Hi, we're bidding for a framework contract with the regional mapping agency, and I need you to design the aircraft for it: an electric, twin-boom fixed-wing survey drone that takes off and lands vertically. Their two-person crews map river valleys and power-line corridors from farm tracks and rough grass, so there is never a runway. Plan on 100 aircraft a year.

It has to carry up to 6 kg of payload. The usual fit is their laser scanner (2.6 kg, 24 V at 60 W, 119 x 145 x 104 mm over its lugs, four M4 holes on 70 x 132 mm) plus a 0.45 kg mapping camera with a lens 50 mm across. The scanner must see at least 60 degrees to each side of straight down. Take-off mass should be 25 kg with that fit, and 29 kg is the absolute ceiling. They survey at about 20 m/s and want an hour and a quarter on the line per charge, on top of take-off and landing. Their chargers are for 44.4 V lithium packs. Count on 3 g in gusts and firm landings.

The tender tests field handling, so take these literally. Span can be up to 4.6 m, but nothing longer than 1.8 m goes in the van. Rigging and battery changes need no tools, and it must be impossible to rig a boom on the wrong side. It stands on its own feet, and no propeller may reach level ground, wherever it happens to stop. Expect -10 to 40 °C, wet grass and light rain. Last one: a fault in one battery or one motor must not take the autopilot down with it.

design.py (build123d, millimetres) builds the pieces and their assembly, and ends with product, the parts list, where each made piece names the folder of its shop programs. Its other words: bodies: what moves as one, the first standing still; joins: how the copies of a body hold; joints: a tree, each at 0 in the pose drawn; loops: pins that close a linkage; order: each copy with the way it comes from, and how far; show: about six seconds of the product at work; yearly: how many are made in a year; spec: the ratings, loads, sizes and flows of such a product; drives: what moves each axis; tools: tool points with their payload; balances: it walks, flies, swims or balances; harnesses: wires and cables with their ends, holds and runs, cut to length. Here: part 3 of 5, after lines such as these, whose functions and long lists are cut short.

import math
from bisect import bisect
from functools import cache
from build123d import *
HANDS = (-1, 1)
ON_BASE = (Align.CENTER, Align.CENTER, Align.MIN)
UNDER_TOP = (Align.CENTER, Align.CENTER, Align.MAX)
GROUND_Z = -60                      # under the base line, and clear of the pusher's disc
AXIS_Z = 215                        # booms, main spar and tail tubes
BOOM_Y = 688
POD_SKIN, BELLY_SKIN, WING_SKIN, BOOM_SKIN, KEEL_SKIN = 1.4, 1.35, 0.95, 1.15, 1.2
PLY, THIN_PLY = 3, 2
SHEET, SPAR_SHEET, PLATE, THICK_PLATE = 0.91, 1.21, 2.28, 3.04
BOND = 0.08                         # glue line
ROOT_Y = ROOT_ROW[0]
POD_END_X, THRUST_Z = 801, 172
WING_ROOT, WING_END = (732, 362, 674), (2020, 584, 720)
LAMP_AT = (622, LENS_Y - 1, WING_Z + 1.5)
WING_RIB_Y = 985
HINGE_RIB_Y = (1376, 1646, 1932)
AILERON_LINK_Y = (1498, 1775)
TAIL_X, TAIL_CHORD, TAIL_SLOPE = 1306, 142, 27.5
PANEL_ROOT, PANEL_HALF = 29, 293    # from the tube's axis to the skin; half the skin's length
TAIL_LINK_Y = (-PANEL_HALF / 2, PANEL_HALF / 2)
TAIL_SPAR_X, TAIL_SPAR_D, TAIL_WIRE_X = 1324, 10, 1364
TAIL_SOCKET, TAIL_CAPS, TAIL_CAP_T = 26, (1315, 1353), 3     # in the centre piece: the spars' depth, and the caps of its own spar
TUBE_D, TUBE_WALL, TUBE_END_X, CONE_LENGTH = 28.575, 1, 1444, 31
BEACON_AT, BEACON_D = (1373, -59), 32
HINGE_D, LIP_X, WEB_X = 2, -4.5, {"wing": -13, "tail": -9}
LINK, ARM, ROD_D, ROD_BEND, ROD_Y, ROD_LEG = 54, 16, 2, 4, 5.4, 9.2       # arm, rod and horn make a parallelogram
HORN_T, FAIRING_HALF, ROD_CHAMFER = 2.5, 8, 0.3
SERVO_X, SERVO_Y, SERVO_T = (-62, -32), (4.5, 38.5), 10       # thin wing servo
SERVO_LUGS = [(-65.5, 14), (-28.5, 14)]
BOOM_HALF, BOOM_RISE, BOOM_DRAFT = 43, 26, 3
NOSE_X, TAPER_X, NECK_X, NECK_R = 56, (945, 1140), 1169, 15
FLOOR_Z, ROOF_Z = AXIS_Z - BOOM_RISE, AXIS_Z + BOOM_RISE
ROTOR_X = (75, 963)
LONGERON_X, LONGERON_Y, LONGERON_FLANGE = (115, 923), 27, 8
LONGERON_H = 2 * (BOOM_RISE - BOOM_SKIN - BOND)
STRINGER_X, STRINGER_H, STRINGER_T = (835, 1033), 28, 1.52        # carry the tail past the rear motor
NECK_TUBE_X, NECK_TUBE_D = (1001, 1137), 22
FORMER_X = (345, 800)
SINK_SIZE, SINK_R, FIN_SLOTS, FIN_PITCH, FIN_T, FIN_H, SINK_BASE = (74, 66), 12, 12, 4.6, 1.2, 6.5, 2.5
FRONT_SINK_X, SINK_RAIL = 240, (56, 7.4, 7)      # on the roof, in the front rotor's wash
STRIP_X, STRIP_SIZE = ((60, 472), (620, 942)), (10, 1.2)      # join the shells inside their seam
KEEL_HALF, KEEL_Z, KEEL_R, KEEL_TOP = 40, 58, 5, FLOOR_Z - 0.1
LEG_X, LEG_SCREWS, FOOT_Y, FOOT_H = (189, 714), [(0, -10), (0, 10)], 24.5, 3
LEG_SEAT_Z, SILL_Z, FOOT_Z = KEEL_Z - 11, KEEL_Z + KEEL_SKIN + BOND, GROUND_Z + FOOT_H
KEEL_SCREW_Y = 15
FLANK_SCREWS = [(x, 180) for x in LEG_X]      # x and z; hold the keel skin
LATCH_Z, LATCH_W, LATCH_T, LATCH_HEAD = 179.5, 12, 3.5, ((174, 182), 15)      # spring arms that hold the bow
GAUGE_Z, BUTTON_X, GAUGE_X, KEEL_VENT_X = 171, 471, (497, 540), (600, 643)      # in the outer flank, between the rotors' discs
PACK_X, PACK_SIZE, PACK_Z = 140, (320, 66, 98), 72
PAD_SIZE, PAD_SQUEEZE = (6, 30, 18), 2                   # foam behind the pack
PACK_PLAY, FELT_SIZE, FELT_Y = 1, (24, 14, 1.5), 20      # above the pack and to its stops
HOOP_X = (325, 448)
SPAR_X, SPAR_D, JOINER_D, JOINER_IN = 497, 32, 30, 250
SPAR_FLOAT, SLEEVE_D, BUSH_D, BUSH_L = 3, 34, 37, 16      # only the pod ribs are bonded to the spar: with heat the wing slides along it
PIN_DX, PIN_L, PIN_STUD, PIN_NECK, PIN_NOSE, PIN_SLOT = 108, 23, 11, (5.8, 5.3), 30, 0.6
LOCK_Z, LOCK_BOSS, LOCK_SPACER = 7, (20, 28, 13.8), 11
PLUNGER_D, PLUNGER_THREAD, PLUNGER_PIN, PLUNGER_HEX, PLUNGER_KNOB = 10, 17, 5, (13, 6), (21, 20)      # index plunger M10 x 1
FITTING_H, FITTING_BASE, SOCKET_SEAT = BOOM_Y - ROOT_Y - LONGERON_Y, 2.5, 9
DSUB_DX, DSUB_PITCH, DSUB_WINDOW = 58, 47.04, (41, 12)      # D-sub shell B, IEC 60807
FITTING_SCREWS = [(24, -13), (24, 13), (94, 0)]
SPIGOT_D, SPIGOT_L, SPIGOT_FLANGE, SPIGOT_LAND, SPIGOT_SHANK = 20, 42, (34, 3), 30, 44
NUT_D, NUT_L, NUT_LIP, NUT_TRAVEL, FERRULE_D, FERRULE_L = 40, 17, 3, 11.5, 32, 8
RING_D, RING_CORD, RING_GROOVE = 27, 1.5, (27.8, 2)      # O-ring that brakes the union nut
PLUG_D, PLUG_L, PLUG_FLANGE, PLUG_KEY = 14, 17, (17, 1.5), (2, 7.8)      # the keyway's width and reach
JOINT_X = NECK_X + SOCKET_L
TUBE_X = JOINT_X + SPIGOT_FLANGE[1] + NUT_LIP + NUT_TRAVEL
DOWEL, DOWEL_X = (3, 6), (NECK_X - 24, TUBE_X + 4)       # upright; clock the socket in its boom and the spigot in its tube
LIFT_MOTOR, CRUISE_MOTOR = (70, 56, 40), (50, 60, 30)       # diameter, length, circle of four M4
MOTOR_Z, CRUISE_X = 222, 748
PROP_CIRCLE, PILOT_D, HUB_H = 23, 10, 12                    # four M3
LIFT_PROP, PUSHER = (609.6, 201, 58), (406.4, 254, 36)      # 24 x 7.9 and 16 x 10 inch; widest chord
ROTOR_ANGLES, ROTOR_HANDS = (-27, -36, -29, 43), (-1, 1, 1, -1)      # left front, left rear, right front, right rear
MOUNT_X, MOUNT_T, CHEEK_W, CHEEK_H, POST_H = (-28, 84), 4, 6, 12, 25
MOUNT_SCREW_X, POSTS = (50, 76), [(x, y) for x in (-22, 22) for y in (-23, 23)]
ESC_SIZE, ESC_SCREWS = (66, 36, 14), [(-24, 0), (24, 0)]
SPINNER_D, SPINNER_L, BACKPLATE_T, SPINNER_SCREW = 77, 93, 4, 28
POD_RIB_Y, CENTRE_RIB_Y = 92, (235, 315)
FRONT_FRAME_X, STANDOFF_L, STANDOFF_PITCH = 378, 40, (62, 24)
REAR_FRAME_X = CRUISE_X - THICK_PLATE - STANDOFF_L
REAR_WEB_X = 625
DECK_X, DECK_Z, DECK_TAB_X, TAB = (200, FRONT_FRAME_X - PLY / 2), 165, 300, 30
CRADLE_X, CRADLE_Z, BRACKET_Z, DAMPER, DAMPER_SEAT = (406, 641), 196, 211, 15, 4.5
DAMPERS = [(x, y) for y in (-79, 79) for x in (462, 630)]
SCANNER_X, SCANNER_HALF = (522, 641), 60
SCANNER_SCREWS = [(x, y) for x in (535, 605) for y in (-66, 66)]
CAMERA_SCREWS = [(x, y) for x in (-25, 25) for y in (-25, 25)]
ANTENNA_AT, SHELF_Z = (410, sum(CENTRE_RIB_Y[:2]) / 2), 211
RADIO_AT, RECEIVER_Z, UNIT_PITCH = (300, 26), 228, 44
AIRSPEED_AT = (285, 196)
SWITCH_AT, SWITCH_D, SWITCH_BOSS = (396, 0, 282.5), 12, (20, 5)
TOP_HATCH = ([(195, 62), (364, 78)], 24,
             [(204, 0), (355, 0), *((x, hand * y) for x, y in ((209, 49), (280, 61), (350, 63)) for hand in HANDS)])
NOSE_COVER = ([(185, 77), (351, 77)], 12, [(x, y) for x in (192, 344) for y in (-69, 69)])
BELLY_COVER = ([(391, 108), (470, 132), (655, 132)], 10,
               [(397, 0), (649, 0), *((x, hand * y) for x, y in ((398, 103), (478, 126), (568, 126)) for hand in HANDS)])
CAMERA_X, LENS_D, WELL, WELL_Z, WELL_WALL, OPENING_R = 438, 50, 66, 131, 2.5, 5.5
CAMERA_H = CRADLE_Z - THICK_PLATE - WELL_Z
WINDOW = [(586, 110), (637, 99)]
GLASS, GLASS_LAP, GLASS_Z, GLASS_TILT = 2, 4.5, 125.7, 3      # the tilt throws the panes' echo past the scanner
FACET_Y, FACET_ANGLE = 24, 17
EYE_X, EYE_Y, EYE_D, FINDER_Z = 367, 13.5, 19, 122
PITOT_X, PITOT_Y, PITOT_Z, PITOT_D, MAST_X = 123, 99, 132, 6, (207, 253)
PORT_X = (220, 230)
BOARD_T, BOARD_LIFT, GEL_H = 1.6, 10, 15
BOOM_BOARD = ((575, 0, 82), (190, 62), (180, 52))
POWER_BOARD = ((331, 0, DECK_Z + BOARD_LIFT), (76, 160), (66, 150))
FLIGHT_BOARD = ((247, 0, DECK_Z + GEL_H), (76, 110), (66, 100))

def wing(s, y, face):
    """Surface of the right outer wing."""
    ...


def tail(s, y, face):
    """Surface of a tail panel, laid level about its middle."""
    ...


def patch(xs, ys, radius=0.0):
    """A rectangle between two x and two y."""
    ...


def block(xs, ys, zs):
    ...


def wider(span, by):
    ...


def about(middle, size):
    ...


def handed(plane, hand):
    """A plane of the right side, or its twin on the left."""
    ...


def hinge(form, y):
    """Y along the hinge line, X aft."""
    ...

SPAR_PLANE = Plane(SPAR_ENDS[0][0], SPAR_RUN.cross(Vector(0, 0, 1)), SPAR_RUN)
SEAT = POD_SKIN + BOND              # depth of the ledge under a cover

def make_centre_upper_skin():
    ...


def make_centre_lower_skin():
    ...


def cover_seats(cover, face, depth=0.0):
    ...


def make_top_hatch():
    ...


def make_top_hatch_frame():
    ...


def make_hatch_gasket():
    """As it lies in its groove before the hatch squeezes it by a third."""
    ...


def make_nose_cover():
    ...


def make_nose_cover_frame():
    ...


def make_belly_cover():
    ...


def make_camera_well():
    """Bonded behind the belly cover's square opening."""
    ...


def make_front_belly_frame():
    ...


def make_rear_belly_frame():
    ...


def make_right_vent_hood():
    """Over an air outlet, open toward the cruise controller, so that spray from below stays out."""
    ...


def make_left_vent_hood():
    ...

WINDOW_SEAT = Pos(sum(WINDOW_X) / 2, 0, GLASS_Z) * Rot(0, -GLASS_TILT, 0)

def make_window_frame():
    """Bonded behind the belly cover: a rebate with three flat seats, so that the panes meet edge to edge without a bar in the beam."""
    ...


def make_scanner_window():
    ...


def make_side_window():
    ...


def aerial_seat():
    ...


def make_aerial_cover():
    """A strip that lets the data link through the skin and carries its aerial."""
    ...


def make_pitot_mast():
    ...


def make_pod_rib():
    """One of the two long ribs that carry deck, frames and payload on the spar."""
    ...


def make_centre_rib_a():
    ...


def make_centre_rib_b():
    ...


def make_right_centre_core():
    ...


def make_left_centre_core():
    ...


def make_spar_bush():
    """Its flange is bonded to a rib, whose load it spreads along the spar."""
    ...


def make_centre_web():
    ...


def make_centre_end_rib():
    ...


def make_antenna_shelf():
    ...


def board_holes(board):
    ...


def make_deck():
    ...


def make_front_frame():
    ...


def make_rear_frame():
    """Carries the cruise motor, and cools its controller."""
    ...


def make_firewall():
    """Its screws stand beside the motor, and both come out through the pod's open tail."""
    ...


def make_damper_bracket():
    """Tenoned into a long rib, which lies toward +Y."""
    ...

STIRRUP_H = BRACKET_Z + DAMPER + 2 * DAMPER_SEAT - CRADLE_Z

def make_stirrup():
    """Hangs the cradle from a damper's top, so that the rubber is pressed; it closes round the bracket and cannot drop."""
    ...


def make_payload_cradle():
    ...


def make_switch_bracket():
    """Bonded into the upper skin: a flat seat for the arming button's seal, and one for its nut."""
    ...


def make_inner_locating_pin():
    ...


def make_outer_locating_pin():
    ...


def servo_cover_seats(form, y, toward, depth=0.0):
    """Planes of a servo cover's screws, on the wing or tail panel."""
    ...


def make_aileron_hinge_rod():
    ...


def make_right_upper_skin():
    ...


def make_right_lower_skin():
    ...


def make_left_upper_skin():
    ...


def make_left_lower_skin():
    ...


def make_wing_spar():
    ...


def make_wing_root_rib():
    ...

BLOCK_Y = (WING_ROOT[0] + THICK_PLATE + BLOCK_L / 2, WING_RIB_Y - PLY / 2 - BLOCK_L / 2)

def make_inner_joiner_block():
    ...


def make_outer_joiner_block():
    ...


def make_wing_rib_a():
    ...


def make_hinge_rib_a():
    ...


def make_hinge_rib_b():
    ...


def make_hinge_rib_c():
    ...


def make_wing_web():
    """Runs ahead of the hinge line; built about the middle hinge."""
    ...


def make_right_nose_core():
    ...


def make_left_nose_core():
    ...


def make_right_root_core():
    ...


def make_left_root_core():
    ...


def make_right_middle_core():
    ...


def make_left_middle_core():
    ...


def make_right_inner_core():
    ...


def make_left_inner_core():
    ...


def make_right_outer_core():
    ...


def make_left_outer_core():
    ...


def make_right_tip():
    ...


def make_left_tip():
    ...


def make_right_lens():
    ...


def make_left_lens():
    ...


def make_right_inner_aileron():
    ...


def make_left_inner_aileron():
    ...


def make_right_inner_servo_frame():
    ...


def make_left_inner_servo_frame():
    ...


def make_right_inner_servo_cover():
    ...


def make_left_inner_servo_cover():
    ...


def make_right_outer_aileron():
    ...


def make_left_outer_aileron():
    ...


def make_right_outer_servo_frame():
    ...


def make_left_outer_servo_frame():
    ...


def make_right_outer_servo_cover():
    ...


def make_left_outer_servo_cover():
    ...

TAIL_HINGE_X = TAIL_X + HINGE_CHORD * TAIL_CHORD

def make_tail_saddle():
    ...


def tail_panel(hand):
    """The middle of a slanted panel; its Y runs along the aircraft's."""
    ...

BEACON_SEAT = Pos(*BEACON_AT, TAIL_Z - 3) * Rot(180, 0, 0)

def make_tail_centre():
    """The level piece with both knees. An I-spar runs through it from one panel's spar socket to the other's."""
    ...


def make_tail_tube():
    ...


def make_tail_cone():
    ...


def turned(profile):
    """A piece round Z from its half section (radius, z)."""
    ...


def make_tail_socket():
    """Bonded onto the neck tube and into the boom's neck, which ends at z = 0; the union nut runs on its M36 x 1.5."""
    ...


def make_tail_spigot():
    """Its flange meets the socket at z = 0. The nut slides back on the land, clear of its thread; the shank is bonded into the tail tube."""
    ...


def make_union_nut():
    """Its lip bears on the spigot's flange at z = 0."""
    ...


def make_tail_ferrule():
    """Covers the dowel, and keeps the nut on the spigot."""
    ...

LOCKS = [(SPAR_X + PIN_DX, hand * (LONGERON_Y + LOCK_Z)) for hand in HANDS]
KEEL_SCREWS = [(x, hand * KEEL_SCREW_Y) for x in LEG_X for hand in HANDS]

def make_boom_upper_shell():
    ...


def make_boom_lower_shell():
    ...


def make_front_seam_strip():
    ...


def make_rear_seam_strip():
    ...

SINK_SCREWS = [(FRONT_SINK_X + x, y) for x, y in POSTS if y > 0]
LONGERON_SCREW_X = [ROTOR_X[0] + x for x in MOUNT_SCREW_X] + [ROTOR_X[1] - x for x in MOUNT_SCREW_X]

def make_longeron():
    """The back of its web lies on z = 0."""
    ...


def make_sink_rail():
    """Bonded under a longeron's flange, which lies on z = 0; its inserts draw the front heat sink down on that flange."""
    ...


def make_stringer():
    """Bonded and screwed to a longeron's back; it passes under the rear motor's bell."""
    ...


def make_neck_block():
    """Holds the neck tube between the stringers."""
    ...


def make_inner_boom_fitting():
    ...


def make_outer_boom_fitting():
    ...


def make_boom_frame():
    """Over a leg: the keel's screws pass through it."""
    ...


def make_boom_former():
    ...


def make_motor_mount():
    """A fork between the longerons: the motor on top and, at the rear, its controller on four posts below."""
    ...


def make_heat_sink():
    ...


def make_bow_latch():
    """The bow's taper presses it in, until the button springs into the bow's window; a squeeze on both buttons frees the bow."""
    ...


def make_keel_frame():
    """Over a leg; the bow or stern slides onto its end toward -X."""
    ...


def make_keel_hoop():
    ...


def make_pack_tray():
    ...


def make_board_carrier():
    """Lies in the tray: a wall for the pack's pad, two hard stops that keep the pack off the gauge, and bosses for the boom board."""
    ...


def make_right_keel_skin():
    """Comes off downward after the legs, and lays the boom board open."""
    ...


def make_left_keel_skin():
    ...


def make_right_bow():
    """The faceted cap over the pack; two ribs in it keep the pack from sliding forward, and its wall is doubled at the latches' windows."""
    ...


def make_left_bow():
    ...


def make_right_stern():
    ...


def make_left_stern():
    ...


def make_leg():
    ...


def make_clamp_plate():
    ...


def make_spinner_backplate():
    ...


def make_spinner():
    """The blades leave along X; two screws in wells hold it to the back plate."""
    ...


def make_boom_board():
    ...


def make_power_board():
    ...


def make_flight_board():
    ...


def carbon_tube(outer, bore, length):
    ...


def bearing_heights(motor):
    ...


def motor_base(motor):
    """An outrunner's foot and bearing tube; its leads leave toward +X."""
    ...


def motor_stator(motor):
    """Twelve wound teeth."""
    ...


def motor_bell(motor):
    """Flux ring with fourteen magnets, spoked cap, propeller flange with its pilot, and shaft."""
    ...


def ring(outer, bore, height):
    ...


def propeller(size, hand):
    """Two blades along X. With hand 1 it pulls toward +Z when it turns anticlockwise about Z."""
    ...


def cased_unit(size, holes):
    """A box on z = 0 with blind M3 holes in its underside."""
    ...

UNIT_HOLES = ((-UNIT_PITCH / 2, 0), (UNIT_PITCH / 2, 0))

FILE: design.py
@cache
def make_servo_arm():
    with BuildPart() as arm:
        with BuildSketch(Plane.XZ):
            Circle(4.2)
            Polygon((-4.1, 0), (-2.7, -ARM), (2.7, -ARM), (4.1, 0), align=None)
            with Locations((0, -ARM)):
                Circle(2.8)
                Circle(ROD_D / 2 + 0.03, mode=Mode.SUBTRACT)
        extrude(amount=HORN_T / 2, both=True)
        Cylinder(2.97, SERVO_Y[0] + 5.95, rotation=(-90, 0, 0), align=ON_BASE)
    return arm.part


@cache
def d_sub(male):
    """13W3 in a size B shell; the back of its flange lies on z = 0."""
    with BuildPart() as shell:
        with BuildSketch():
            RectangleRounded(53, 12.5, 1)
            with GridLocations(DSUB_PITCH, 0, 2, 1):
                Circle(1.6, mode=Mode.SUBTRACT)
        extrude(amount=0.8)
        with BuildSketch():
            RectangleRounded(40, 10.8, 3)
        extrude(amount=-9)
        with BuildSketch(Plane.XY.offset(0.8)):
            RectangleRounded(39.8 if male else 38.4, 9.2 if male else 7.9, 2.5)
            if male:
                RectangleRounded(38.7, 8.2, 2.4, mode=Mode.SUBTRACT)
        extrude(amount=5.9 if male else FITTING_H - SOCKET_SEAT - 1.6)
    return shell.part


@cache
def round_plug(male):
    """An eight-way connector that mates at z = 0. A rib keys it in its bore; the socket's keyed nose enters the shroud before the pins meet."""
    with BuildSketch() as nose:
        Circle(5.4 + 0.1 * male)
        Rectangle(6.1 + 0.1 * male, 1.6 + 0.3 * male, align=(Align.MIN, Align.CENTER))
    with BuildPart() as plug:
        Cylinder(PLUG_D / 2, PLUG_L, align=UNDER_TOP)
        add(block((0, PLUG_KEY[1] - 0.15), about(0, PLUG_KEY[0] - 0.1), (-PLUG_L, 0)))
        with Locations((0, 0, 0 if male else PLUG_FLANGE[1] - PLUG_L)):
            Cylinder(PLUG_FLANGE[0] / 2, PLUG_FLANGE[1], align=UNDER_TOP)
        extrude(nose.sketch, amount=-9.5 if male else 9, mode=Mode.SUBTRACT if male else Mode.ADD)
        if not male:
            chamfer(plug.edges().group_by(Axis.Z)[-1], 0.6)
        with Locations((0, 0, -9.5 if male else 9)), PolarLocations(3.6, 8):
            Cylinder(0.5 if male else 0.6, 11, mode=Mode.ADD if male else Mode.SUBTRACT)
    return plug.part


@cache
def make_plunger_body():
    with BuildPart() as body:
        add(hexagon(PLUNGER_HEX[0], PLUNGER_PIN, PLUNGER_HEX[1]))
        Cylinder(PLUNGER_D / 2, PLUNGER_THREAD, align=UNDER_TOP)
        chamfer(body.edges().group_by(Axis.Z)[0], 0.6)
        Hole(PLUNGER_PIN / 2 + 0.03)
    return body.part


@cache
def make_plunger_pin():
    """With its knob; its spring holds it out by one diameter."""
    r, end, low, (knob, high) = PLUNGER_PIN / 2, -PLUNGER_THREAD - PLUNGER_PIN, PLUNGER_HEX[1] + 0.3, PLUNGER_KNOB
    with BuildPart() as pin:
        add(turned([(0, end), (r - 0.4, end), (r, end + 0.4), (r, low), (0.3 * knob, low), (0.3 * knob, low + 0.3 * high),
                    (knob / 2, low + 0.6 * high), (knob / 2, low + high), (0, low + high)]))
        fillet(pin.edges().sort_by(Axis.Z)[-1], 6)
    return pin.part


@cache
def make_pack():
    with BuildPart() as pack:
        Box(*PACK_SIZE, align=(Align.MIN, Align.CENTER, Align.MIN))
        fillet(pack.edges().filter_by(Axis.X), 3)
    return pack.part


@cache
def make_charge_gauge():
    """Hangs under the boom; button and display look toward +Y."""
    with BuildPart() as gauge:
        add(block((BUTTON_X - 6.5, GAUGE_X[1] + 5), (-12, -0.4), about(0, 2 * (FLOOR_Z - GAUGE_Z))))
        chamfer(gauge.edges().filter_by(Axis.Y), 2)
        with BuildSketch(Plane.XZ):
            with Locations((BUTTON_X, 0)):
                Circle(5.5)
            add(patch(wider(GAUGE_X, -1), about(0, 11), 3))
        extrude(amount=1)
    return gauge.part


def make_scanner():
    """Laser, inertial unit and recorder in one case; the mirror turns in the drum over the window."""
    with BuildPart() as scanner:
        add(block(SCANNER_X, about(0, 2 * SCANNER_HALF), (THRUST_Z + 6, 236)))
        add(block((SCANNER_X[0], WINDOW[0][0] - 6), about(0, 2 * SCANNER_HALF), (138, 200)))
        chamfer(scanner.edges().filter_by(Axis.X), 4)
        with BuildSketch(Plane((WINDOW[0][0] - 6, 0, THRUST_Z + 4), z_dir=(1, 0, 0))):
            Circle(44)
        extrude(amount=SCANNER_X[1] - WINDOW[0][0] + 5)
        with Locations(*((x, y, CRADLE_Z - THICK_PLATE) for x, y in SCANNER_SCREWS)):
            Box(16, 13, 8, align=UNDER_TOP)
            Hole(2, 8)
    return scanner.part


def make_camera():
    with BuildPart() as camera:
        with Locations((0, 0, CAMERA_H)):
            Box(64, 70, CAMERA_H - 14, align=UNDER_TOP)
        fillet(camera.edges().filter_by(Axis.Z), 5)
        add(turned([(0, 0), (LENS_D / 2 - 5, 1.5), (LENS_D / 2 - 2, -3), (LENS_D / 2, -3), (LENS_D / 2, 14), (0, 14)]))
        with Locations((0, 0, CAMERA_H)), Locations(*CAMERA_SCREWS):
            Hole(2, 7)
    return camera.part


def make_range_finder():
    back = FRONT_FRAME_X - PLY / 2 - EYE_X
    with BuildPart() as finder:
        add(block((-back, back), (-27, 27), (22, 37)))
        with GridLocations(0, 2 * EYE_Y, 1, 2):
            Cylinder(EYE_D / 2 - 0.1, 22, align=ON_BASE)
            Cylinder(EYE_D / 2 - 1.5, 3, mode=Mode.SUBTRACT)
        with Locations(*((back, y, 32) for y, _ in UNIT_HOLES)):
            Cylinder(1.5, 12, rotation=(0, 90, 0), mode=Mode.SUBTRACT)
    return finder.part


@cache
def make_satellite_antenna():
    with BuildPart() as antenna:
        Cylinder(30, 20, align=ON_BASE)
        fillet(antenna.edges().sort_by(Axis.Z)[-1], 9)
        with Locations(*UNIT_HOLES):
            Cylinder(1.5, 7, align=ON_BASE, mode=Mode.SUBTRACT)
    return antenna.part


def make_pitot_probe():
    with BuildPart() as probe:
        with Locations((PITOT_X, 0, 0)):
            Cylinder(PITOT_D / 2, PORT_X[1] + 8 - PITOT_X, rotation=(0, 90, 0), align=ON_BASE)
            fillet(probe.edges().filter_by(GeomType.CIRCLE), 1.8)
            Cylinder(0.8, 40, rotation=(0, 90, 0), mode=Mode.SUBTRACT)
        with Locations(*((x, 0, 0) for x in PORT_X)):
            Cylinder(1.2, 36, align=ON_BASE)
    return probe.part


def make_arming_switch():
    """Its bezel seals on z = 0."""
    r = SWITCH_D / 2
    with BuildPart() as switch:
        add(turned([(0, -18), (r - 1, -18), (r - 1, -12), (r, -12), (r, 0), (r + 1, 0), (r + 1, 0.8), (r, 1.5), (0, 1.5)]))
        add(block((-3, 3), (-0.3, 0.3), (-23, -18)))
    return switch.part


@cache
def make_lamp():
    with BuildPart() as lamp:
        Cylinder(2.5, 8.6, align=ON_BASE)
        fillet(lamp.edges().sort_by(Axis.Z)[-1], 2.4)
        Cylinder(2.9, 1, align=ON_BASE)
        Box(3, 0.5, 4, align=UNDER_TOP)
    return lamp.part


@cache
def damper(d, height, thread):
    """A rubber buffer, tapped 4 deep at both ends."""
    with BuildPart() as mount:
        Cylinder(d / 2, height, align=ON_BASE)
        with Locations((0, 0, 0), (0, 0, height)):
            Cylinder(thread / 2, 8, mode=Mode.SUBTRACT)
    return mount.part


@cache
def hexagon(flats, bore, height):
    """A nut or standoff."""
    with BuildPart() as nut:
        with BuildSketch():
            RegularPolygon(flats / 2, 6, major_radius=False)
            Circle(bore / 2, mode=Mode.SUBTRACT)
        extrude(amount=height)
    return nut.part


@cache
def make_pin_nut():
    with BuildPart() as nut:
        add([hexagon(8, 5, 4.7), ring(7, 5, 6.2)])
    return nut.part


@cache
def make_friction_ring():
    with BuildPart() as o_ring:
        Torus((RING_D + RING_CORD) / 2, RING_CORD / 2)
    return o_ring.part


@cache
def make_pack_pad():
    with BuildPart() as pad:
        Box(*PAD_SIZE, align=(Align.MIN, Align.CENTER, Align.MIN))
    return pad.part


@cache
def make_pack_felt():
    with BuildPart() as felt:
        Box(*FELT_SIZE, align=UNDER_TOP)
    return felt.part

@cache
def screw(head, d, length):
    """ISO 4762 "cap", ISO 7380 "button", or a "pan" head tapping screw."""
    r, high = {"cap": (0.75 * d + 0.5, d), "button": (0.95 * d, 0.55 * d), "pan": (0.95 * d, 0.83 * d)}[head]
    crown = {"button": [(r, 0.15 * high), (0.8 * r, 0.62 * high), (0.45 * r, high)], "pan": [(r, 0.55 * high), (0.66 * r, high)]}
    point = (0.1 * d, 0.8 * d) if head == "pan" else (0.38 * d, 0.12 * d)
    with BuildPart() as bolt:
        add(turned([(0, -length), (point[0], -length), (d / 2, point[1] - length), (d / 2, 0), (r, 0),
                    *crown.get(head, [(r, 0.9 * high), (r - 0.1 * high, high)]), (0, high)]))
        with BuildSketch(Plane.XY.offset(high)):
            if head == "pan":
                Rectangle(d, d / 4)
                Rectangle(d / 4, d)
            else:
                RegularPolygon((d / 2 + (1 if head == "cap" else 0.5)) / 2, 6, major_radius=False)
        extrude(amount=-0.55 * high, mode=Mode.SUBTRACT)
    return bolt.part


@cache
def insert(d, length):
    return turned([(d / 2, -length), (d / 2 + 0.5, -length), (d / 2 + 0.5, 0), (d / 2, 0)])


@cache
def make_dowel():
    with BuildPart() as dowel:
        Cylinder(DOWEL[0] / 2, DOWEL[1], align=ON_BASE)
        chamfer(dowel.edges().filter_by(GeomType.CIRCLE), 0.3)
    return dowel.part


@cache
def make_foot():
    return turned([(0, -FOOT_H), (5.05, -FOOT_H), (6, 0), (0, 0)])


# ================================================================ Where every copy stands (left side first)

HERE, FLIP = [Location()], Rot(180, 0, 0)
BOOMS = [Pos(0, hand * BOOM_Y, 0) for hand in HANDS]
FLANKS = [boom * Pos(0, hand * LONGERON_Y, AXIS_Z) * Rot(-90 * hand, 0, 0) for boom in BOOMS for hand in HANDS]
FITTINGS = [flank * Pos(SPAR_X, 0, 0) for flank in FLANKS]
ROOTS = [fitting * Pos(0, 0, FITTING_H) * FLIP for fitting in FITTINGS]      # the four wing roots, looking into the booms
OUTER, INNER = (0, 3), (1, 2)       # which of them belong to the outer wings and to the centre wing
MOUNTS = [boom * Pos(x, 0, MOTOR_Z) * Rot(0, 0, 180 * k) for boom in BOOMS for k, x in enumerate(ROTOR_X)]
COOLERS = [at for boom, rear in zip(BOOMS, MOUNTS[1::2]) for at in (boom * Pos(FRONT_SINK_X, 0, AXIS_Z + LONGERON_H / 2) * FLIP, rear * Pos(0, 0, -POST_H))]
SEAMS = [flank * Pos(0, 0, BOOM_HALF - BOOM_SKIN - STRIP_SIZE[0] / 2 * math.tan(math.radians(BOOM_DRAFT)) - LONGERON_Y) for flank in FLANKS]
BELLS = [mount * Rot(0, 0, angle) for mount, angle in zip(MOUNTS, ROTOR_ANGLES)]
HUBS = [bell * Pos(0, 0, LIFT_MOTOR[1]) for bell in BELLS]
LEGS = [boom * Pos(x, 0, 0) * Rot(0, 0, 180 * k) for boom in BOOMS for k, x in enumerate(LEG_X)]
FLANK_SEATS = [boom * Pos(x, hand * KEEL_HALF, z) * Rot(-90 * hand, 0, 0) for boom in BOOMS for x, z in FLANK_SCREWS for hand in HANDS]
CRUISE = Plane((CRUISE_X, 0, THRUST_Z), (0, 1, 0), (1, 0, 0)).location
CRUISE_HUB = CRUISE * Pos(0, 0, CRUISE_MOTOR[1])
REAR_FACE = CRUISE * Pos(0, 0, REAR_FRAME_X - THICK_PLATE - CRUISE_X) * FLIP      # the front of the rear frame
CRUISE_ESC = REAR_FACE * Rot(0, 0, -90)
STANDOFFS = [(i * STANDOFF_PITCH[0] / 2, j * STANDOFF_PITCH[1] / 2) for i in HANDS for j in HANDS]
PANELS = [tail_panel(hand) for hand in HANDS]
LINKS = ([(handed(hinge(wing, y), hand).location, -hand) for hand in HANDS for y in AILERON_LINK_Y]
         + [(tail_panel(hand) * Pos(TAIL_HINGE_X, hand * y, 0), hand) for hand in HANDS for y in TAIL_LINK_Y])
RODS = [link * Pos(-LINK / 2, 0, -ARM) * Rot(0, 0, 90 - 90 * toward) for link, toward in LINKS]
POD_COVERS = [(TOP_HATCH, 1), (NOSE_COVER, -1), (BELLY_COVER, -1)]
SHELVES = [Pos(ANTENNA_AT[0], hand * ANTENNA_AT[1], SHELF_Z) for hand in HANDS]
RADIO = Pos(*RADIO_AT, DECK_Z - PLY) * FLIP
RECEIVER = Plane((FRONT_FRAME_X + PLY / 2, 0, RECEIVER_Z), (0, 1, 0), (1, 0, 0)).location
FINDER = Plane((FRONT_FRAME_X - PLY / 2, 0, FINDER_Z + 32), (0, 1, 0), (-1, 0, 0)).location
DSUB_SCREWS = [(DSUB_DX + i * DSUB_PITCH / 2, 0) for i in HANDS]
JOINER_Y = (WING_ROOT[0] - JOINER_IN, WING_RIB_Y - PLY)
TAIL_SPAR_Y = (-PANEL_HALF - TAIL_SOCKET, PANEL_HALF + PANEL_ROOT - 8)


def on_boom_axis(x):
    return [boom * Pos(x, 0, AXIS_Z) * Rot(0, 90, 0) for boom in BOOMS]


def pattern(frames, points, z=0.0, turn=Location()):
    return [frame * Pos(x, y, z) * turn for frame in frames for x, y in points]


def four_on(circle):
    return [(i * circle / 8 ** 0.5, j * circle / 8 ** 0.5) for i in HANDS for j in HANDS]


def both_sides(y, x=0.0, z=0.0):
    return [Pos(x, hand * y, z) for hand in HANDS]


PLUNGERS = pattern(BOOMS, LOCKS, AXIS_Z + LOCK_BOSS[1] / 2 + LOCK_SPACER)
IN_PLAN = {
    # Pod and centre wing
    "Centre upper skin": HERE,
    "Centre lower skin": HERE,
    "Top hatch": HERE,
    "Top hatch frame": HERE,
    "Hatch gasket": HERE,
    "Nose cover": HERE,
    "Nose cover frame": HERE,
    "Belly cover": HERE,
    "Camera well": HERE,
    "Front belly frame": HERE,
    "Rear belly frame": HERE,
    "Left vent hood": HERE,
    "Right vent hood": HERE,
    "Window frame": HERE,
    "Scanner window": [WINDOW_SEAT],
    "Side window": [WINDOW_SEAT * Pos(0, hand * FACET_Y, GLASS / 2) * Rot(hand * FACET_ANGLE, 0, 0) * Pos(0, 0, -GLASS / 2) * Rot(90 - 90 * hand, 0, 0) for hand in HANDS],
    "Aerial cover": HERE,
    "Pitot mast": HERE,
    "Cover insert": [seat for cover in POD_COVERS for seat in cover_seats(*cover, SEAT + 0.2)],
    "Cover screw": [seat for cover in POD_COVERS for seat in cover_seats(*cover)],
    "Main spar": [Pos(SPAR_X, 0, AXIS_Z)],
    "Spar bush": [Pos(SPAR_X, hand * y, AXIS_Z) * Rot(-90 * hand * way, 0, 0) for hand in HANDS for y, way in ((POD_RIB_Y + PLY / 2, 1), (ROOT_Y - THICK_PLATE, -1))],
    "Pod rib": both_sides(POD_RIB_Y),
    "Centre rib A": both_sides(CENTRE_RIB_Y[0]),
    "Centre rib B": both_sides(CENTRE_RIB_Y[1]),
    "Left centre core": HERE,
    "Right centre core": HERE,
    "Centre web": [Pos(REAR_WEB_X, 0, 0) * Rot(0, 0, 90 - 90 * hand) for hand in HANDS],
    "Centre end rib": both_sides(ROOT_Y - THICK_PLATE / 2),
    "Antenna shelf": SHELVES,
    "Deck": HERE,
    "Front frame": HERE,
    "Rear frame": HERE,
    # Cruise drive
    "Motor standoff": pattern([CRUISE], STANDOFFS, REAR_FRAME_X - CRUISE_X),
    "Standoff screw": pattern([REAR_FACE, CRUISE], STANDOFFS),
    "Firewall": [CRUISE],
    "Cruise motor base": [CRUISE],
    "Cruise motor stator": [CRUISE],
    "Cruise motor bearing": [motor * Pos(0, 0, z) for motor in [CRUISE] for z in bearing_heights(CRUISE_MOTOR)],
    "Cruise motor bell": [CRUISE],
    "Cruise motor screw": pattern([CRUISE], four_on(CRUISE_MOTOR[2]), -THICK_PLATE, FLIP),
    "Cruise controller": [CRUISE_ESC],
    "Cruise controller screw": pattern([CRUISE_ESC], ESC_SCREWS, -THICK_PLATE, FLIP),
    "Spinner backplate": [CRUISE_HUB],
    "Pusher": [CRUISE_HUB * Pos(0, 0, BACKPLATE_T + HUB_H) * FLIP],
    "Pusher screw": pattern([CRUISE_HUB], four_on(PROP_CIRCLE), BACKPLATE_T + HUB_H + PLATE),
    "Spinner": [CRUISE_HUB],
    "Spinner screw": pattern([CRUISE_HUB], [(0, -SPINNER_SCREW), (0, SPINNER_SCREW)], BACKPLATE_T + 4),
    # Lift drives
    "Motor mount": MOUNTS,
    "Mount screw": [flank * Pos(x, 0, STRINGER_T * (x > STRINGER_X[0])) for flank in FLANKS for x in LONGERON_SCREW_X],
    "Lift motor base": MOUNTS,
    "Lift motor stator": MOUNTS,
    "Lift motor bearing": [motor * Pos(0, 0, z) for motor in MOUNTS for z in bearing_heights(LIFT_MOTOR)],
    "Lift motor bell": BELLS,
    "Lift motor screw": pattern(MOUNTS, four_on(LIFT_MOTOR[2]), -MOUNT_T, FLIP),
    "Lift controller": COOLERS,
    "Heat sink": COOLERS,
    "Sink rail": [cooler * Pos(0, 0, SHEET) * FLIP * Rot(0, 0, 90 - 90 * hand) for cooler in COOLERS[::2] for hand in HANDS],
    "Sink insert": pattern(BOOMS, [(x, hand * y) for hand in HANDS for x, y in SINK_SCREWS], AXIS_Z + LONGERON_H / 2 - SHEET - 0.1),
    "Controller screw": pattern(COOLERS, ESC_SCREWS, -SINK_BASE, FLIP),
    "Cooler screw": pattern(COOLERS, POSTS, -SINK_BASE, FLIP),
    "Clockwise propeller": [hub for hub, hand in zip(HUBS, ROTOR_HANDS) if hand < 0],
    "Anticlockwise propeller": [hub for hub, hand in zip(HUBS, ROTOR_HANDS) if hand > 0],
    "Clamp plate": [hub * Pos(0, 0, HUB_H) for hub in (*HUBS, CRUISE_HUB * Pos(0, 0, BACKPLATE_T))],
    "Propeller screw": pattern(HUBS, four_on(PROP_CIRCLE), HUB_H + PLATE),
    # Avionics and payload
    "Power board": [Pos(POWER_BOARD[0])],
    "Flight board": [Pos(FLIGHT_BOARD[0])],
    "Board standoff": pattern(HERE, board_holes(POWER_BOARD), DECK_Z),
    "Board damper": pattern(HERE, board_holes(FLIGHT_BOARD), DECK_Z),
    "Deck screw": pattern(HERE, board_holes(POWER_BOARD) + board_holes(FLIGHT_BOARD), DECK_Z - PLY, FLIP),
    "Board screw": [at for board in (POWER_BOARD, FLIGHT_BOARD) for at in pattern(HERE, board_holes(board), board[0][2] + BOARD_T)],
    "Radio": [RADIO],
    "Satellite receiver": [RECEIVER],
    "Satellite antenna": SHELVES,
    "Range finder": [Pos(EYE_X, 0, FINDER_Z)],
    "Unit screw": pattern([*SHELVES, RADIO, RECEIVER, FINDER], UNIT_HOLES, -PLY, FLIP),
    "Aerial": [aerial_seat().location],
    "Pitot probe": [Pos(0, PITOT_Y, PITOT_Z)],
    "Airspeed sensor": [Pos(AIRSPEED_AT[0], POD_RIB_Y + PLY / 2, AIRSPEED_AT[1])],
    "Switch bracket": HERE,
    "Arming switch": [Pos(SWITCH_AT)],
    "Switch nut": [Pos(SWITCH_AT) * Pos(0, 0, -SWITCH_BOSS[1]) * FLIP],
    "Damper bracket": [Pos(x, y, BRACKET_Z) * Rot(0, 0, 180 * (y < 0)) for x, y in DAMPERS],
    "Payload damper": pattern(HERE, DAMPERS, BRACKET_Z + DAMPER_SEAT),
    "Stirrup": pattern(HERE, DAMPERS, CRADLE_Z),
    "Damper screw": pattern(HERE, DAMPERS, BRACKET_Z, FLIP) + pattern(HERE, DAMPERS, CRADLE_Z + STIRRUP_H),
    "Cradle insert": pattern(HERE, DAMPERS, CRADLE_Z, FLIP),
    "Cradle screw": pattern(HERE, DAMPERS, CRADLE_Z - THICK_PLATE, FLIP),
    "Payload cradle": HERE,
    "Scanner": HERE,
    "Camera": [Pos(CAMERA_X, 0, WELL_Z)],
    "Payload screw": pattern(HERE, SCANNER_SCREWS, CRADLE_Z) + pattern([Pos(CAMERA_X, 0, 0)], CAMERA_SCREWS, CRADLE_Z),
    # Booms and wing joints
    "Boom upper shell": BOOMS,
    "Boom lower shell": BOOMS,
    "Front seam strip": SEAMS,
    "Rear seam strip": SEAMS,
    "Longeron": FLANKS,
    "Stringer": FLANKS,
    "Neck block": pattern(BOOMS, [(0, 0)], AXIS_Z),
    "Neck tube": pattern(BOOMS, [(sum(NECK_TUBE_X) / 2, 0)], AXIS_Z, Rot(0, 0, 90)),
    "Boom frame": pattern(BOOMS, [(x, 0) for x in LEG_X], AXIS_Z),
    "Boom former": pattern(BOOMS, [(x, 0) for x in FORMER_X], AXIS_Z),
    "Inner boom fitting": [FITTINGS[k] for k in INNER],
    "Outer boom fitting": [FITTINGS[k] for k in OUTER],
    "Spar sleeve": pattern(BOOMS, [(SPAR_X, 0)], AXIS_Z),
    "Fitting screw": pattern(FITTINGS, FITTING_SCREWS, -SHEET, FLIP),
    "Root socket": pattern(FITTINGS, [(DSUB_DX, 0)], SOCKET_SEAT),
    "Root plug": pattern(ROOTS, [(DSUB_DX, 0)]),
    "Socket screw": pattern(FITTINGS, DSUB_SCREWS, SOCKET_SEAT + 0.8),
    "Plug screw": pattern(ROOTS, DSUB_SCREWS, 0.8),
    "Inner locating pin": [ROOTS[k] * Pos(PIN_DX, 0, 0) for k in INNER],
    "Outer locating pin": [ROOTS[k] * Pos(PIN_DX, 0, 0) for k in OUTER],
    "Pin nut": pattern(ROOTS, [(PIN_DX, 0)], -THICK_PLATE, FLIP),
    "Plunger spacer": pattern(BOOMS, LOCKS, AXIS_Z + LOCK_BOSS[1] / 2),
    "Plunger body": PLUNGERS,
    "Plunger pin": PLUNGERS,
    # Keels and legs
    "Left keel skin": [BOOMS[0]],
    "Left bow": [BOOMS[0]],
    "Left stern": [BOOMS[0]],
    "Right keel skin": [BOOMS[1]],
    "Right bow": [BOOMS[1]],
    "Right stern": [BOOMS[1]],
    "Keel frame": LEGS,
    "Bow latch": [boom * Pos(0, 0, LATCH_Z) * Rot(90 - 90 * hand, 0, 0) for boom in BOOMS for hand in HANDS],
    "Keel hoop": pattern(BOOMS, [(x, 0) for x in HOOP_X]),
    "Keel insert": pattern(LEGS, [(0, -KEEL_SCREW_Y), (0, KEEL_SCREW_Y)], FLOOR_Z),
    "Keel screw": pattern(BOOMS, KEEL_SCREWS, ROOF_Z - 4),
    "Pack tray": pattern(BOOMS, [(0, 0)], PACK_Z - SHEET),
    "Pack": pattern(BOOMS, [(PACK_X, 0)], PACK_Z),
    "Pack pad": pattern(BOOMS, [(PACK_X + PACK_SIZE[0] - PAD_SQUEEZE, 0)], PACK_Z + 3),
    "Pack felt": pattern(LEGS[::2], [(-4, -FELT_Y), (-4, FELT_Y)], PACK_Z + PACK_SIZE[2] + PACK_PLAY),
    "Flank insert": pattern(FLANK_SEATS, [(0, 0)], -KEEL_SKIN - BOND),
    "Flank screw": FLANK_SEATS,
    "Charge gauge": [Pos(0, hand * (BOOM_Y + KEEL_HALF - KEEL_SKIN), GAUGE_Z) * Rot(90 - 90 * hand, 0, 0) for hand in HANDS],
    "Board carrier": BOOMS,
    "Boom board": [boom * Pos(BOOM_BOARD[0]) for boom in BOOMS],
    "Boom board screw": pattern(BOOMS, board_holes(BOOM_BOARD), BOOM_BOARD[0][2] + BOARD_T),
    "Leg": LEGS,
    "Leg insert": pattern(LEGS, LEG_SCREWS, SILL_Z, FLIP),
    "Leg screw": pattern(LEGS, LEG_SCREWS, LEG_SEAT_Z, FLIP),
    "Foot": pattern(LEGS, [(0, -FOOT_Y), (0, FOOT_Y)], FOOT_Z),
    # Outer wings
    "Left upper skin": HERE,
    "Left lower skin": HERE,
    "Left nose core": HERE,
    "Left root core": HERE,
    "Left middle core": HERE,
    "Left inner core": HERE,
    "Left outer core": HERE,
    "Left tip": HERE,
    "Left lens": HERE,
    "Left lamp": [handed(Plane(LAMP_AT, (1, 0, 0), (0, 1, 0)), -1).location],
    "Left inner aileron": [LINKS[0][0]],
    "Left inner servo frame": [LINKS[0][0]],
    "Left inner servo cover": [LINKS[0][0]],
    "Left outer aileron": [LINKS[1][0]],
    "Left outer servo frame": [LINKS[1][0]],
    "Left outer servo cover": [LINKS[1][0]],
    "Right upper skin": HERE,
    "Right lower skin": HERE,
    "Right nose core": HERE,
    "Right root core": HERE,
    "Right middle core": HERE,
    "Right inner core": HERE,
    "Right outer core": HERE,
    "Right tip": HERE,
    "Right lens": HERE,
    "Right lamp": [handed(Plane(LAMP_AT, (1, 0, 0), (0, 1, 0)), 1).location],
    "Right inner aileron": [LINKS[2][0]],
    "Right inner servo frame": [LINKS[2][0]],
    "Right inner servo cover": [LINKS[2][0]],
    "Right outer aileron": [LINKS[3][0]],
    "Right outer servo frame": [LINKS[3][0]],
    "Right outer servo cover": [LINKS[3][0]],
    "Wing spar": [handed(SPAR_PLANE, hand).location for hand in HANDS],
    "Wing root rib": both_sides(WING_ROOT[0] + THICK_PLATE / 2),
    "Joiner": both_sides(sum(JOINER_Y) / 2, SPAR_X, AXIS_Z),
    "Inner joiner block": [Pos(SPAR_X, hand * BLOCK_Y[0], AXIS_Z) * Rot(90 - 90 * hand, 0, 0) for hand in HANDS],
    "Outer joiner block": [Pos(SPAR_X, hand * BLOCK_Y[1], AXIS_Z) * Rot(90 - 90 * hand, 0, 0) for hand in HANDS],
    "Wing rib A": both_sides(WING_RIB_Y),
    "Hinge rib A": both_sides(HINGE_RIB_Y[0]),
    "Hinge rib B": both_sides(HINGE_RIB_Y[1]),
    "Hinge rib C": both_sides(HINGE_RIB_Y[2]),
    "Wing web": [handed(hinge(wing, HINGE_RIB_Y[1]), hand).location * Pos(WEB_X["wing"], 0, 0) * Rot(0, 0, 90 - 90 * hand) for hand in HANDS],
    "Aileron hinge rod": [handed(hinge(wing, sum(HINGE_RIB_Y[::2]) / 2), hand).location for hand in HANDS],
    # Tail
    "Tail socket": on_boom_axis(NECK_X),
    "Tail spigot": on_boom_axis(JOINT_X),
    "Tail dowel": [boom * Pos(x, 0, AXIS_Z + r - 0.15 - DOWEL[1]) for boom in BOOMS for x, r in zip(DOWEL_X, (NECK_R, TUBE_D / 2))],
    "Union nut": on_boom_axis(JOINT_X + SPIGOT_FLANGE[1]),
    "Friction ring": on_boom_axis(JOINT_X + SPIGOT_FLANGE[1] + NUT_LIP / 2),
    "Boom connector": on_boom_axis(JOINT_X - SPIGOT_L),
    "Tail connector": [at * FLIP for at in on_boom_axis(JOINT_X - SPIGOT_L)],
    "Tail ferrule": on_boom_axis(TUBE_X),
    "Tail tube": [Pos(0, hand * BOOM_Y, AXIS_Z) * Rot(hand * (90 - TAIL_SLOPE), 0, 0) for hand in HANDS],
    "Tail cone": on_boom_axis(TUBE_END_X),
    "Tail saddle": [tail_panel(hand) * Pos(0, hand * PANEL_HALF, 0) * Rot(90 - 90 * hand, 0, 0) for hand in HANDS],
    "Tail centre": HERE,
    "Beacon": [BEACON_SEAT],
    "Tail spar": [tail_panel(hand) * Pos(TAIL_SPAR_X, hand * sum(TAIL_SPAR_Y) / 2, 0) for hand in HANDS],
    "Tail rib": PANELS,
    "Tail web": pattern(PANELS, [(TAIL_HINGE_X + WEB_X["tail"], 0)]),
    "Tail hinge rod": pattern(PANELS, [(TAIL_HINGE_X, 0)]),
    "Tail upper skin": PANELS,
    "Left tail skin": [PANELS[0]],
    "Left tail servo frame": [link for link, _ in LINKS[4:6]],
    "Left tail servo cover": [link for link, _ in LINKS[4:6]],
    "Right tail skin": [PANELS[1]],
    "Right tail servo frame": [link for link, _ in LINKS[6:8]],
    "Right tail servo cover": [link for link, _ in LINKS[6:8]],
    "Ruddervator": [link for link, _ in LINKS[4:]],
    # Servos and linkages
    "Servo": [link * Rot(90 - 90 * toward, 0, 0) for link, toward in LINKS],
    "Servo arm": [link * Pos(-LINK, 0, 0) * Rot(0, 0, 90 - 90 * toward) for link, toward in LINKS],
    "Servo screw": [link * Pos(x, toward * y, -0.75) * FLIP for link, toward in LINKS for x, y in SERVO_LUGS],
    "Pushrod": pattern(RODS, [(0, -ROD_Y)]),
    "Rod keeper": pattern(RODS, [(x, HORN_T / 2 + 0.2) for x in about(0, LINK)], 0, Rot(-90, 0, 0)),
    "Servo cover screw": ([handed(seat, hand).location for hand in HANDS for y in AILERON_LINK_Y for seat in servo_cover_seats(wing, y, -1)]
                          + [tail_panel(hand) * handed(seat, hand).location for hand in HANDS for y in TAIL_LINK_Y for seat in servo_cover_seats(tail, y, 1)]),
}
BASE_LINE = Pos(0, 0, -GROUND_Z)    # the lines plan, as the aircraft stands on its feet
AT = {name: [BASE_LINE * at for at in places] for name, places in IN_PLAN.items()}

if __name__ == "__main__":
    assembly = Compound(children=[
        BASE_LINE * make_centre_upper_skin(),  # Centre upper skin-1
        BASE_LINE * make_centre_lower_skin(),  # Centre lower skin-1
        BASE_LINE * make_top_hatch(),  # Top hatch-1
        BASE_LINE * make_top_hatch_frame(),  # Top hatch frame-1
        BASE_LINE * make_hatch_gasket(),  # Hatch gasket-1
        BASE_LINE * make_nose_cover(),  # Nose cover-1
        BASE_LINE * make_nose_cover_frame(),  # Nose cover frame-1
        BASE_LINE * make_belly_cover(),  # Belly cover-1
        BASE_LINE * make_camera_well(),  # Camera well-1
        BASE_LINE * make_front_belly_frame(),  # Front belly frame-1
        BASE_LINE * make_rear_belly_frame(),  # Rear belly frame-1
        BASE_LINE * make_left_vent_hood(),  # Left vent hood-1
        BASE_LINE * make_right_vent_hood(),  # Right vent hood-1
        BASE_LINE * make_window_frame(),  # Window frame-1
        *[at * make_scanner_window() for at in AT["Scanner window"]],  # Scanner window
        *[at * make_side_window() for at in AT["Side window"]],  # Side window
        BASE_LINE * make_aerial_cover(),  # Aerial cover-1
        BASE_LINE * make_pitot_mast(),  # Pitot mast-1
        *[at * insert(3, 4) for at in AT["Cover insert"]],  # Cover insert
        *[at * screw("button", 3, 6) for at in AT["Cover screw"]],  # Cover screw
        *[at * carbon_tube(SPAR_D - 0.06, JOINER_D + 0.05, 2 * (WING_ROOT[0] - SPAR_FLOAT)) for at in AT["Main spar"]],  # Main spar
        *[at * make_spar_bush() for at in AT["Spar bush"]],  # Spar bush
        *[at * make_pod_rib() for at in AT["Pod rib"]],  # Pod rib
        *[at * make_centre_rib_a() for at in AT["Centre rib A"]],  # Centre rib A
        *[at * make_centre_rib_b() for at in AT["Centre rib B"]],  # Centre rib B
        BASE_LINE * make_left_centre_core(),  # Left centre core-1
        BASE_LINE * make_right_centre_core(),  # Right centre core-1
        *[at * make_centre_web() for at in AT["Centre web"]],  # Centre web
        *[at * make_centre_end_rib() for at in AT["Centre end rib"]],  # Centre end rib
        *[at * make_antenna_shelf() for at in AT["Antenna shelf"]],  # Antenna shelf
        BASE_LINE * make_deck(),  # Deck-1
        BASE_LINE * make_front_frame(),  # Front frame-1
        BASE_LINE * make_rear_frame(),  # Rear frame-1
        *[at * hexagon(8, 4, STANDOFF_L) for at in AT["Motor standoff"]],  # Motor standoff
        *[at * screw("cap", 4, 12) for at in AT["Standoff screw"]],  # Standoff screw
        *[at * make_firewall() for at in AT["Firewall"]],  # Firewall
        *[at * motor_base(CRUISE_MOTOR) for at in AT["Cruise motor base"]],  # Cruise motor base
        *[at * motor_stator(CRUISE_MOTOR) for at in AT["Cruise motor stator"]],  # Cruise motor stator
        *[at * ring(19, 10, 5) for at in AT["Cruise motor bearing"]],  # Cruise motor bearing
        *[at * motor_bell(CRUISE_MOTOR) for at in AT["Cruise motor bell"]],  # Cruise motor bell
        *[at * screw("button", 4, 8) for at in AT["Cruise motor screw"]],  # Cruise motor screw
        *[at * cased_unit(ESC_SIZE, tuple(ESC_SCREWS)) for at in AT["Cruise controller"]],  # Cruise controller
        *[at * screw("button", 3, 8) for at in AT["Cruise controller screw"]],  # Cruise controller screw
        *[at * make_spinner_backplate() for at in AT["Spinner backplate"]],  # Spinner backplate
        *[at * propeller(PUSHER, 1) for at in AT["Pusher"]],  # Pusher
        *[at * screw("cap", 3, 25) for at in AT["Pusher screw"]],  # Pusher screw
        *[at * make_spinner() for at in AT["Spinner"]],  # Spinner
        *[at * screw("cap", 3, 8) for at in AT["Spinner screw"]],  # Spinner screw
        *[at * make_motor_mount() for at in AT["Motor mount"]],  # Motor mount
        *[at * screw("button", 3, 8) for at in AT["Mount screw"]],  # Mount screw
        *[at * motor_base(LIFT_MOTOR) for at in AT["Lift motor base"]],  # Lift motor base
        *[at * motor_stator(LIFT_MOTOR) for at in AT["Lift motor stator"]],  # Lift motor stator
        *[at * ring(19, 10, 5) for at in AT["Lift motor bearing"]],  # Lift motor bearing
        *[at * motor_bell(LIFT_MOTOR) for at in AT["Lift motor bell"]],  # Lift motor bell
        *[at * screw("button", 4, 10) for at in AT["Lift motor screw"]],  # Lift motor screw
        *[at * cased_unit(ESC_SIZE, tuple(ESC_SCREWS)) for at in AT["Lift controller"]],  # Lift controller
        *[at * make_heat_sink() for at in AT["Heat sink"]],  # Heat sink
        *[at * make_sink_rail() for at in AT["Sink rail"]],  # Sink rail
        *[at * insert(3, 4) for at in AT["Sink insert"]],  # Sink insert
        *[at * screw("button", 3, 8) for at in AT["Controller screw"]],  # Controller screw
        *[at * screw("button", 3, 8) for at in AT["Cooler screw"]],  # Cooler screw
        *[at * propeller(LIFT_PROP, -1) for at in AT["Clockwise propeller"]],  # Clockwise propeller
        *[at * propeller(LIFT_PROP, 1) for at in AT["Anticlockwise propeller"]],  # Anticlockwise propeller
        *[at * make_clamp_plate() for at in AT["Clamp plate"]],  # Clamp plate
        *[at * screw("cap", 3, 20) for at in AT["Propeller screw"]],  # Propeller screw
        *[at * make_power_board() for at in AT["Power board"]],  # Power board
        *[at * make_flight_board() for at in AT["Flight board"]],  # Flight board
        *[at * hexagon(5.5, 3, BOARD_LIFT) for at in AT["Board standoff"]],  # Board standoff
        *[at * damper(8, GEL_H, 3) for at in AT["Board damper"]],  # Board damper
        *[at * screw("button", 3, 6) for at in AT["Deck screw"]],  # Deck screw
        *[at * screw("button", 3, 5) for at in AT["Board screw"]],  # Board screw
        *[at * cased_unit((58, 36, 14), UNIT_HOLES) for at in AT["Radio"]],  # Radio
        *[at * cased_unit((62, 28, 14), UNIT_HOLES) for at in AT["Satellite receiver"]],  # Satellite receiver
        *[at * make_satellite_antenna() for at in AT["Satellite antenna"]],  # Satellite antenna
        *[at * make_range_finder() for at in AT["Range finder"]],  # Range finder
        *[at * screw("button", 3, 8) for at in AT["Unit screw"]],  # Unit screw
        *[at * block((-24, 24), (-3, 3), (0, 4)) for at in AT["Aerial"]],  # Aerial
        *[at * make_pitot_probe() for at in AT["Pitot probe"]],  # Pitot probe
        *[at * block((-12, 12), (0, 12), (-10, 10)) for at in AT["Airspeed sensor"]],  # Airspeed sensor
        *[at * make_switch_bracket() for at in AT["Switch bracket"]],  # Switch bracket
        *[at * make_arming_switch() for at in AT["Arming switch"]],  # Arming switch
        *[at * hexagon(14, SWITCH_D, 2.5) for at in AT["Switch nut"]],  # Switch nut
        *[at * make_damper_bracket() for at in AT["Damper bracket"]],  # Damper bracket
        *[at * damper(DAMPER, DAMPER, 4) for at in AT["Payload damper"]],  # Payload damper
        *[at * make_stirrup() for at in AT["Stirrup"]],  # Stirrup
        *[at * screw("button", 4, 8) for at in AT["Damper screw"]],  # Damper screw
        *[at * insert(4, 6) for at in AT["Cradle insert"]],  # Cradle insert
        *[at * screw("button", 4, 8) for at in AT["Cradle screw"]],  # Cradle screw
        BASE_LINE * make_payload_cradle(),  # Payload cradle-1
        BASE_LINE * make_scanner(),  # Scanner-1
        *[at * make_camera() for at in AT["Camera"]],  # Camera
        *[at * screw("button", 4, 8) for at in AT["Payload screw"]],  # Payload screw
        *[at * make_boom_upper_shell() for at in AT["Boom upper shell"]],  # Boom upper shell
        *[at * make_boom_lower_shell() for at in AT["Boom lower shell"]],  # Boom lower shell
        *[at * make_front_seam_strip() for at in AT["Front seam strip"]],  # Front seam strip
        *[at * make_rear_seam_strip() for at in AT["Rear seam strip"]],  # Rear seam strip
        *[at * make_longeron() for at in AT["Longeron"]],  # Longeron
        *[at * make_stringer() for at in AT["Stringer"]],  # Stringer
        *[at * make_neck_block() for at in AT["Neck block"]],  # Neck block
        *[at * carbon_tube(NECK_TUBE_D - 0.1, NECK_TUBE_D - 2, NECK_TUBE_X[1] - NECK_TUBE_X[0]) for at in AT["Neck tube"]],  # Neck tube
        *[at * make_boom_frame() for at in AT["Boom frame"]],  # Boom frame
        *[at * make_boom_former() for at in AT["Boom former"]],  # Boom former
        *[at * make_inner_boom_fitting() for at in AT["Inner boom fitting"]],  # Inner boom fitting
        *[at * make_outer_boom_fitting() for at in AT["Outer boom fitting"]],  # Outer boom fitting
        *[at * carbon_tube(SLEEVE_D - 0.08, SPAR_D + 0.05, WING_ROOT[0] - ROOT_Y - 1) for at in AT["Spar sleeve"]],  # Spar sleeve
        *[at * screw("button", 3, 8) for at in AT["Fitting screw"]],  # Fitting screw
        *[at * d_sub(False) for at in AT["Root socket"]],  # Root socket
        *[at * d_sub(True) for at in AT["Root plug"]],  # Root plug
        *[at * screw("button", 3, 6) for at in AT["Socket screw"]],  # Socket screw
        *[at * screw("button", 3, 4) for at in AT["Plug screw"]],  # Plug screw
        *[at * make_inner_locating_pin() for at in AT["Inner locating pin"]],  # Inner locating pin
        *[at * make_outer_locating_pin() for at in AT["Outer locating pin"]],  # Outer locating pin
        *[at * make_pin_nut() for at in AT["Pin nut"]],  # Pin nut

        *[at * ring(13, PLUNGER_D + 0.2, LOCK_SPACER) for at in AT["Plunger spacer"]],  # Plunger spacer
        *[at * make_plunger_body() for at in AT["Plunger body"]],  # Plunger body
        *[at * make_plunger_pin() for at in AT["Plunger pin"]],  # Plunger pin
        *[at * make_left_keel_skin() for at in AT["Left keel skin"]],  # Left keel skin
        *[at * make_left_bow() for at in AT["Left bow"]],  # Left bow
        *[at * make_left_stern() for at in AT["Left stern"]],  # Left stern
        *[at * make_right_keel_skin() for at in AT["Right keel skin"]],  # Right keel skin
        *[at * make_right_bow() for at in AT["Right bow"]],  # Right bow
        *[at * make_right_stern() for at in AT["Right stern"]],  # Right stern
        *[at * make_keel_frame() for at in AT["Keel frame"]],  # Keel frame
        *[at * make_bow_latch() for at in AT["Bow latch"]],  # Bow latch
        *[at * make_keel_hoop() for at in AT["Keel hoop"]],  # Keel hoop
        *[at * insert(4, 6) for at in AT["Keel insert"]],  # Keel insert
        *[at * screw("cap", 4, 55) for at in AT["Keel screw"]],  # Keel screw
        *[at * make_pack_tray() for at in AT["Pack tray"]],  # Pack tray
        *[at * make_pack() for at in AT["Pack"]],  # Pack
        *[at * make_pack_pad() for at in AT["Pack pad"]],  # Pack pad
        *[at * make_pack_felt() for at in AT["Pack felt"]],  # Pack felt
        *[at * insert(3, 4) for at in AT["Flank insert"]],  # Flank insert
        *[at * screw("button", 3, 6) for at in AT["Flank screw"]],  # Flank screw
        *[at * make_charge_gauge() for at in AT["Charge gauge"]],  # Charge gauge
        *[at * make_board_carrier() for at in AT["Board carrier"]],  # Board carrier
        *[at * make_boom_board() for at in AT["Boom board"]],  # Boom board
        *[at * screw("pan", 2.9, 9.5) for at in AT["Boom board screw"]],  # Boom board screw
        *[at * make_leg() for at in AT["Leg"]],  # Leg
        *[at * insert(4, 8) for at in AT["Leg insert"]],  # Leg insert
        *[at * screw("button", 4, 20) for at in AT["Leg screw"]],  # Leg screw
        *[at * make_foot() for at in AT["Foot"]],  # Foot
        BASE_LINE * make_left_upper_skin(),  # Left upper skin-1
        BASE_LINE * make_left_lower_skin(),  # Left lower skin-1
        BASE_LINE * make_left_nose_core(),  # Left nose core-1
        BASE_LINE * make_left_root_core(),  # Left root core-1
        BASE_LINE * make_left_middle_core(),  # Left middle core-1
        BASE_LINE * make_left_inner_core(),  # Left inner core-1
        BASE_LINE * make_left_outer_core(),  # Left outer core-1
        BASE_LINE * make_left_tip(),  # Left tip-1
        BASE_LINE * make_left_lens(),  # Left lens-1
        *[at * make_lamp() for at in AT["Left lamp"]],  # Left lamp
        *[at * make_left_inner_aileron() for at in AT["Left inner aileron"]],  # Left inner aileron
        *[at * make_left_inner_servo_frame() for at in AT["Left inner servo frame"]],  # Left inner servo frame
        *[at * make_left_inner_servo_cover() for at in AT["Left inner servo cover"]],  # Left inner servo cover
        *[at * make_left_outer_aileron() for at in AT["Left outer aileron"]],  # Left outer aileron
        *[at * make_left_outer_servo_frame() for at in AT["Left outer servo frame"]],  # Left outer servo frame
        *[at * make_left_outer_servo_cover() for at in AT["Left outer servo cover"]],  # Left outer servo cover
        BASE_LINE * make_right_upper_skin(),  # Right upper skin-1
        BASE_LINE * make_right_lower_skin(),  # Right lower skin-1
        BASE_LINE * make_right_nose_core(),  # Right nose core-1
        BASE_LINE * make_right_root_core(),  # Right root core-1
        BASE_LINE * make_right_middle_core(),  # Right middle core-1
        BASE_LINE * make_right_inner_core(),  # Right inner core-1
        BASE_LINE * make_right_outer_core(),  # Right outer core-1
        BASE_LINE * make_right_tip(),  # Right tip-1
        BASE_LINE * make_right_lens(),  # Right lens-1
        *[at * make_lamp() for at in AT["Right lamp"]],  # Right lamp
        *[at * make_right_inner_aileron() for at in AT["Right inner aileron"]],  # Right inner aileron
        *[at * make_right_inner_servo_frame() for at in AT["Right inner servo frame"]],  # Right inner servo frame
        *[at * make_right_inner_servo_cover() for at in AT["Right inner servo cover"]],  # Right inner servo cover
        *[at * make_right_outer_aileron() for at in AT["Right outer aileron"]],  # Right outer aileron
        *[at * make_right_outer_servo_frame() for at in AT["Right outer servo frame"]],  # Right outer servo frame
        *[at * make_right_outer_servo_cover() for at in AT["Right outer servo cover"]],  # Right outer servo cover
        *[at * make_wing_spar() for at in AT["Wing spar"]],  # Wing spar
        *[at * make_wing_root_rib() for at in AT["Wing root rib"]],  # Wing root rib
        *[at * carbon_tube(JOINER_D - 0.05, JOINER_D - 3, JOINER_Y[1] - JOINER_Y[0]) for at in AT["Joiner"]],  # Joiner
        *[at * make_inner_joiner_block() for at in AT["Inner joiner block"]],  # Inner joiner block
        *[at * make_outer_joiner_block() for at in AT["Outer joiner block"]],  # Outer joiner block
        *[at * make_wing_rib_a() for at in AT["Wing rib A"]],  # Wing rib A
        *[at * make_hinge_rib_a() for at in AT["Hinge rib A"]],  # Hinge rib A
        *[at * make_hinge_rib_b() for at in AT["Hinge rib B"]],  # Hinge rib B
        *[at * make_hinge_rib_c() for at in AT["Hinge rib C"]],  # Hinge rib C
        *[at * make_wing_web() for at in AT["Wing web"]],  # Wing web
        *[at * make_aileron_hinge_rod() for at in AT["Aileron hinge rod"]],  # Aileron hinge rod
        *[at * make_tail_socket() for at in AT["Tail socket"]],  # Tail socket
        *[at * make_tail_spigot() for at in AT["Tail spigot"]],  # Tail spigot
        *[at * make_dowel() for at in AT["Tail dowel"]],  # Tail dowel
        *[at * make_union_nut() for at in AT["Union nut"]],  # Union nut
        *[at * make_friction_ring() for at in AT["Friction ring"]],  # Friction ring
        *[at * round_plug(False) for at in AT["Boom connector"]],  # Boom connector
        *[at * round_plug(True) for at in AT["Tail connector"]],  # Tail connector
        *[at * make_tail_ferrule() for at in AT["Tail ferrule"]],  # Tail ferrule
        *[at * make_tail_tube() for at in AT["Tail tube"]],  # Tail tube
        *[at * make_tail_cone() for at in AT["Tail cone"]],  # Tail cone
        *[at * make_tail_saddle() for at in AT["Tail saddle"]],  # Tail saddle
        BASE_LINE * make_tail_centre(),  # Tail centre-1
        *[at * turned([(0, 0), (BEACON_D / 2, 0), (BEACON_D / 2, 8), (BEACON_D / 2 - 4, 12), (0, 13)]) for at in AT["Beacon"]],  # Beacon
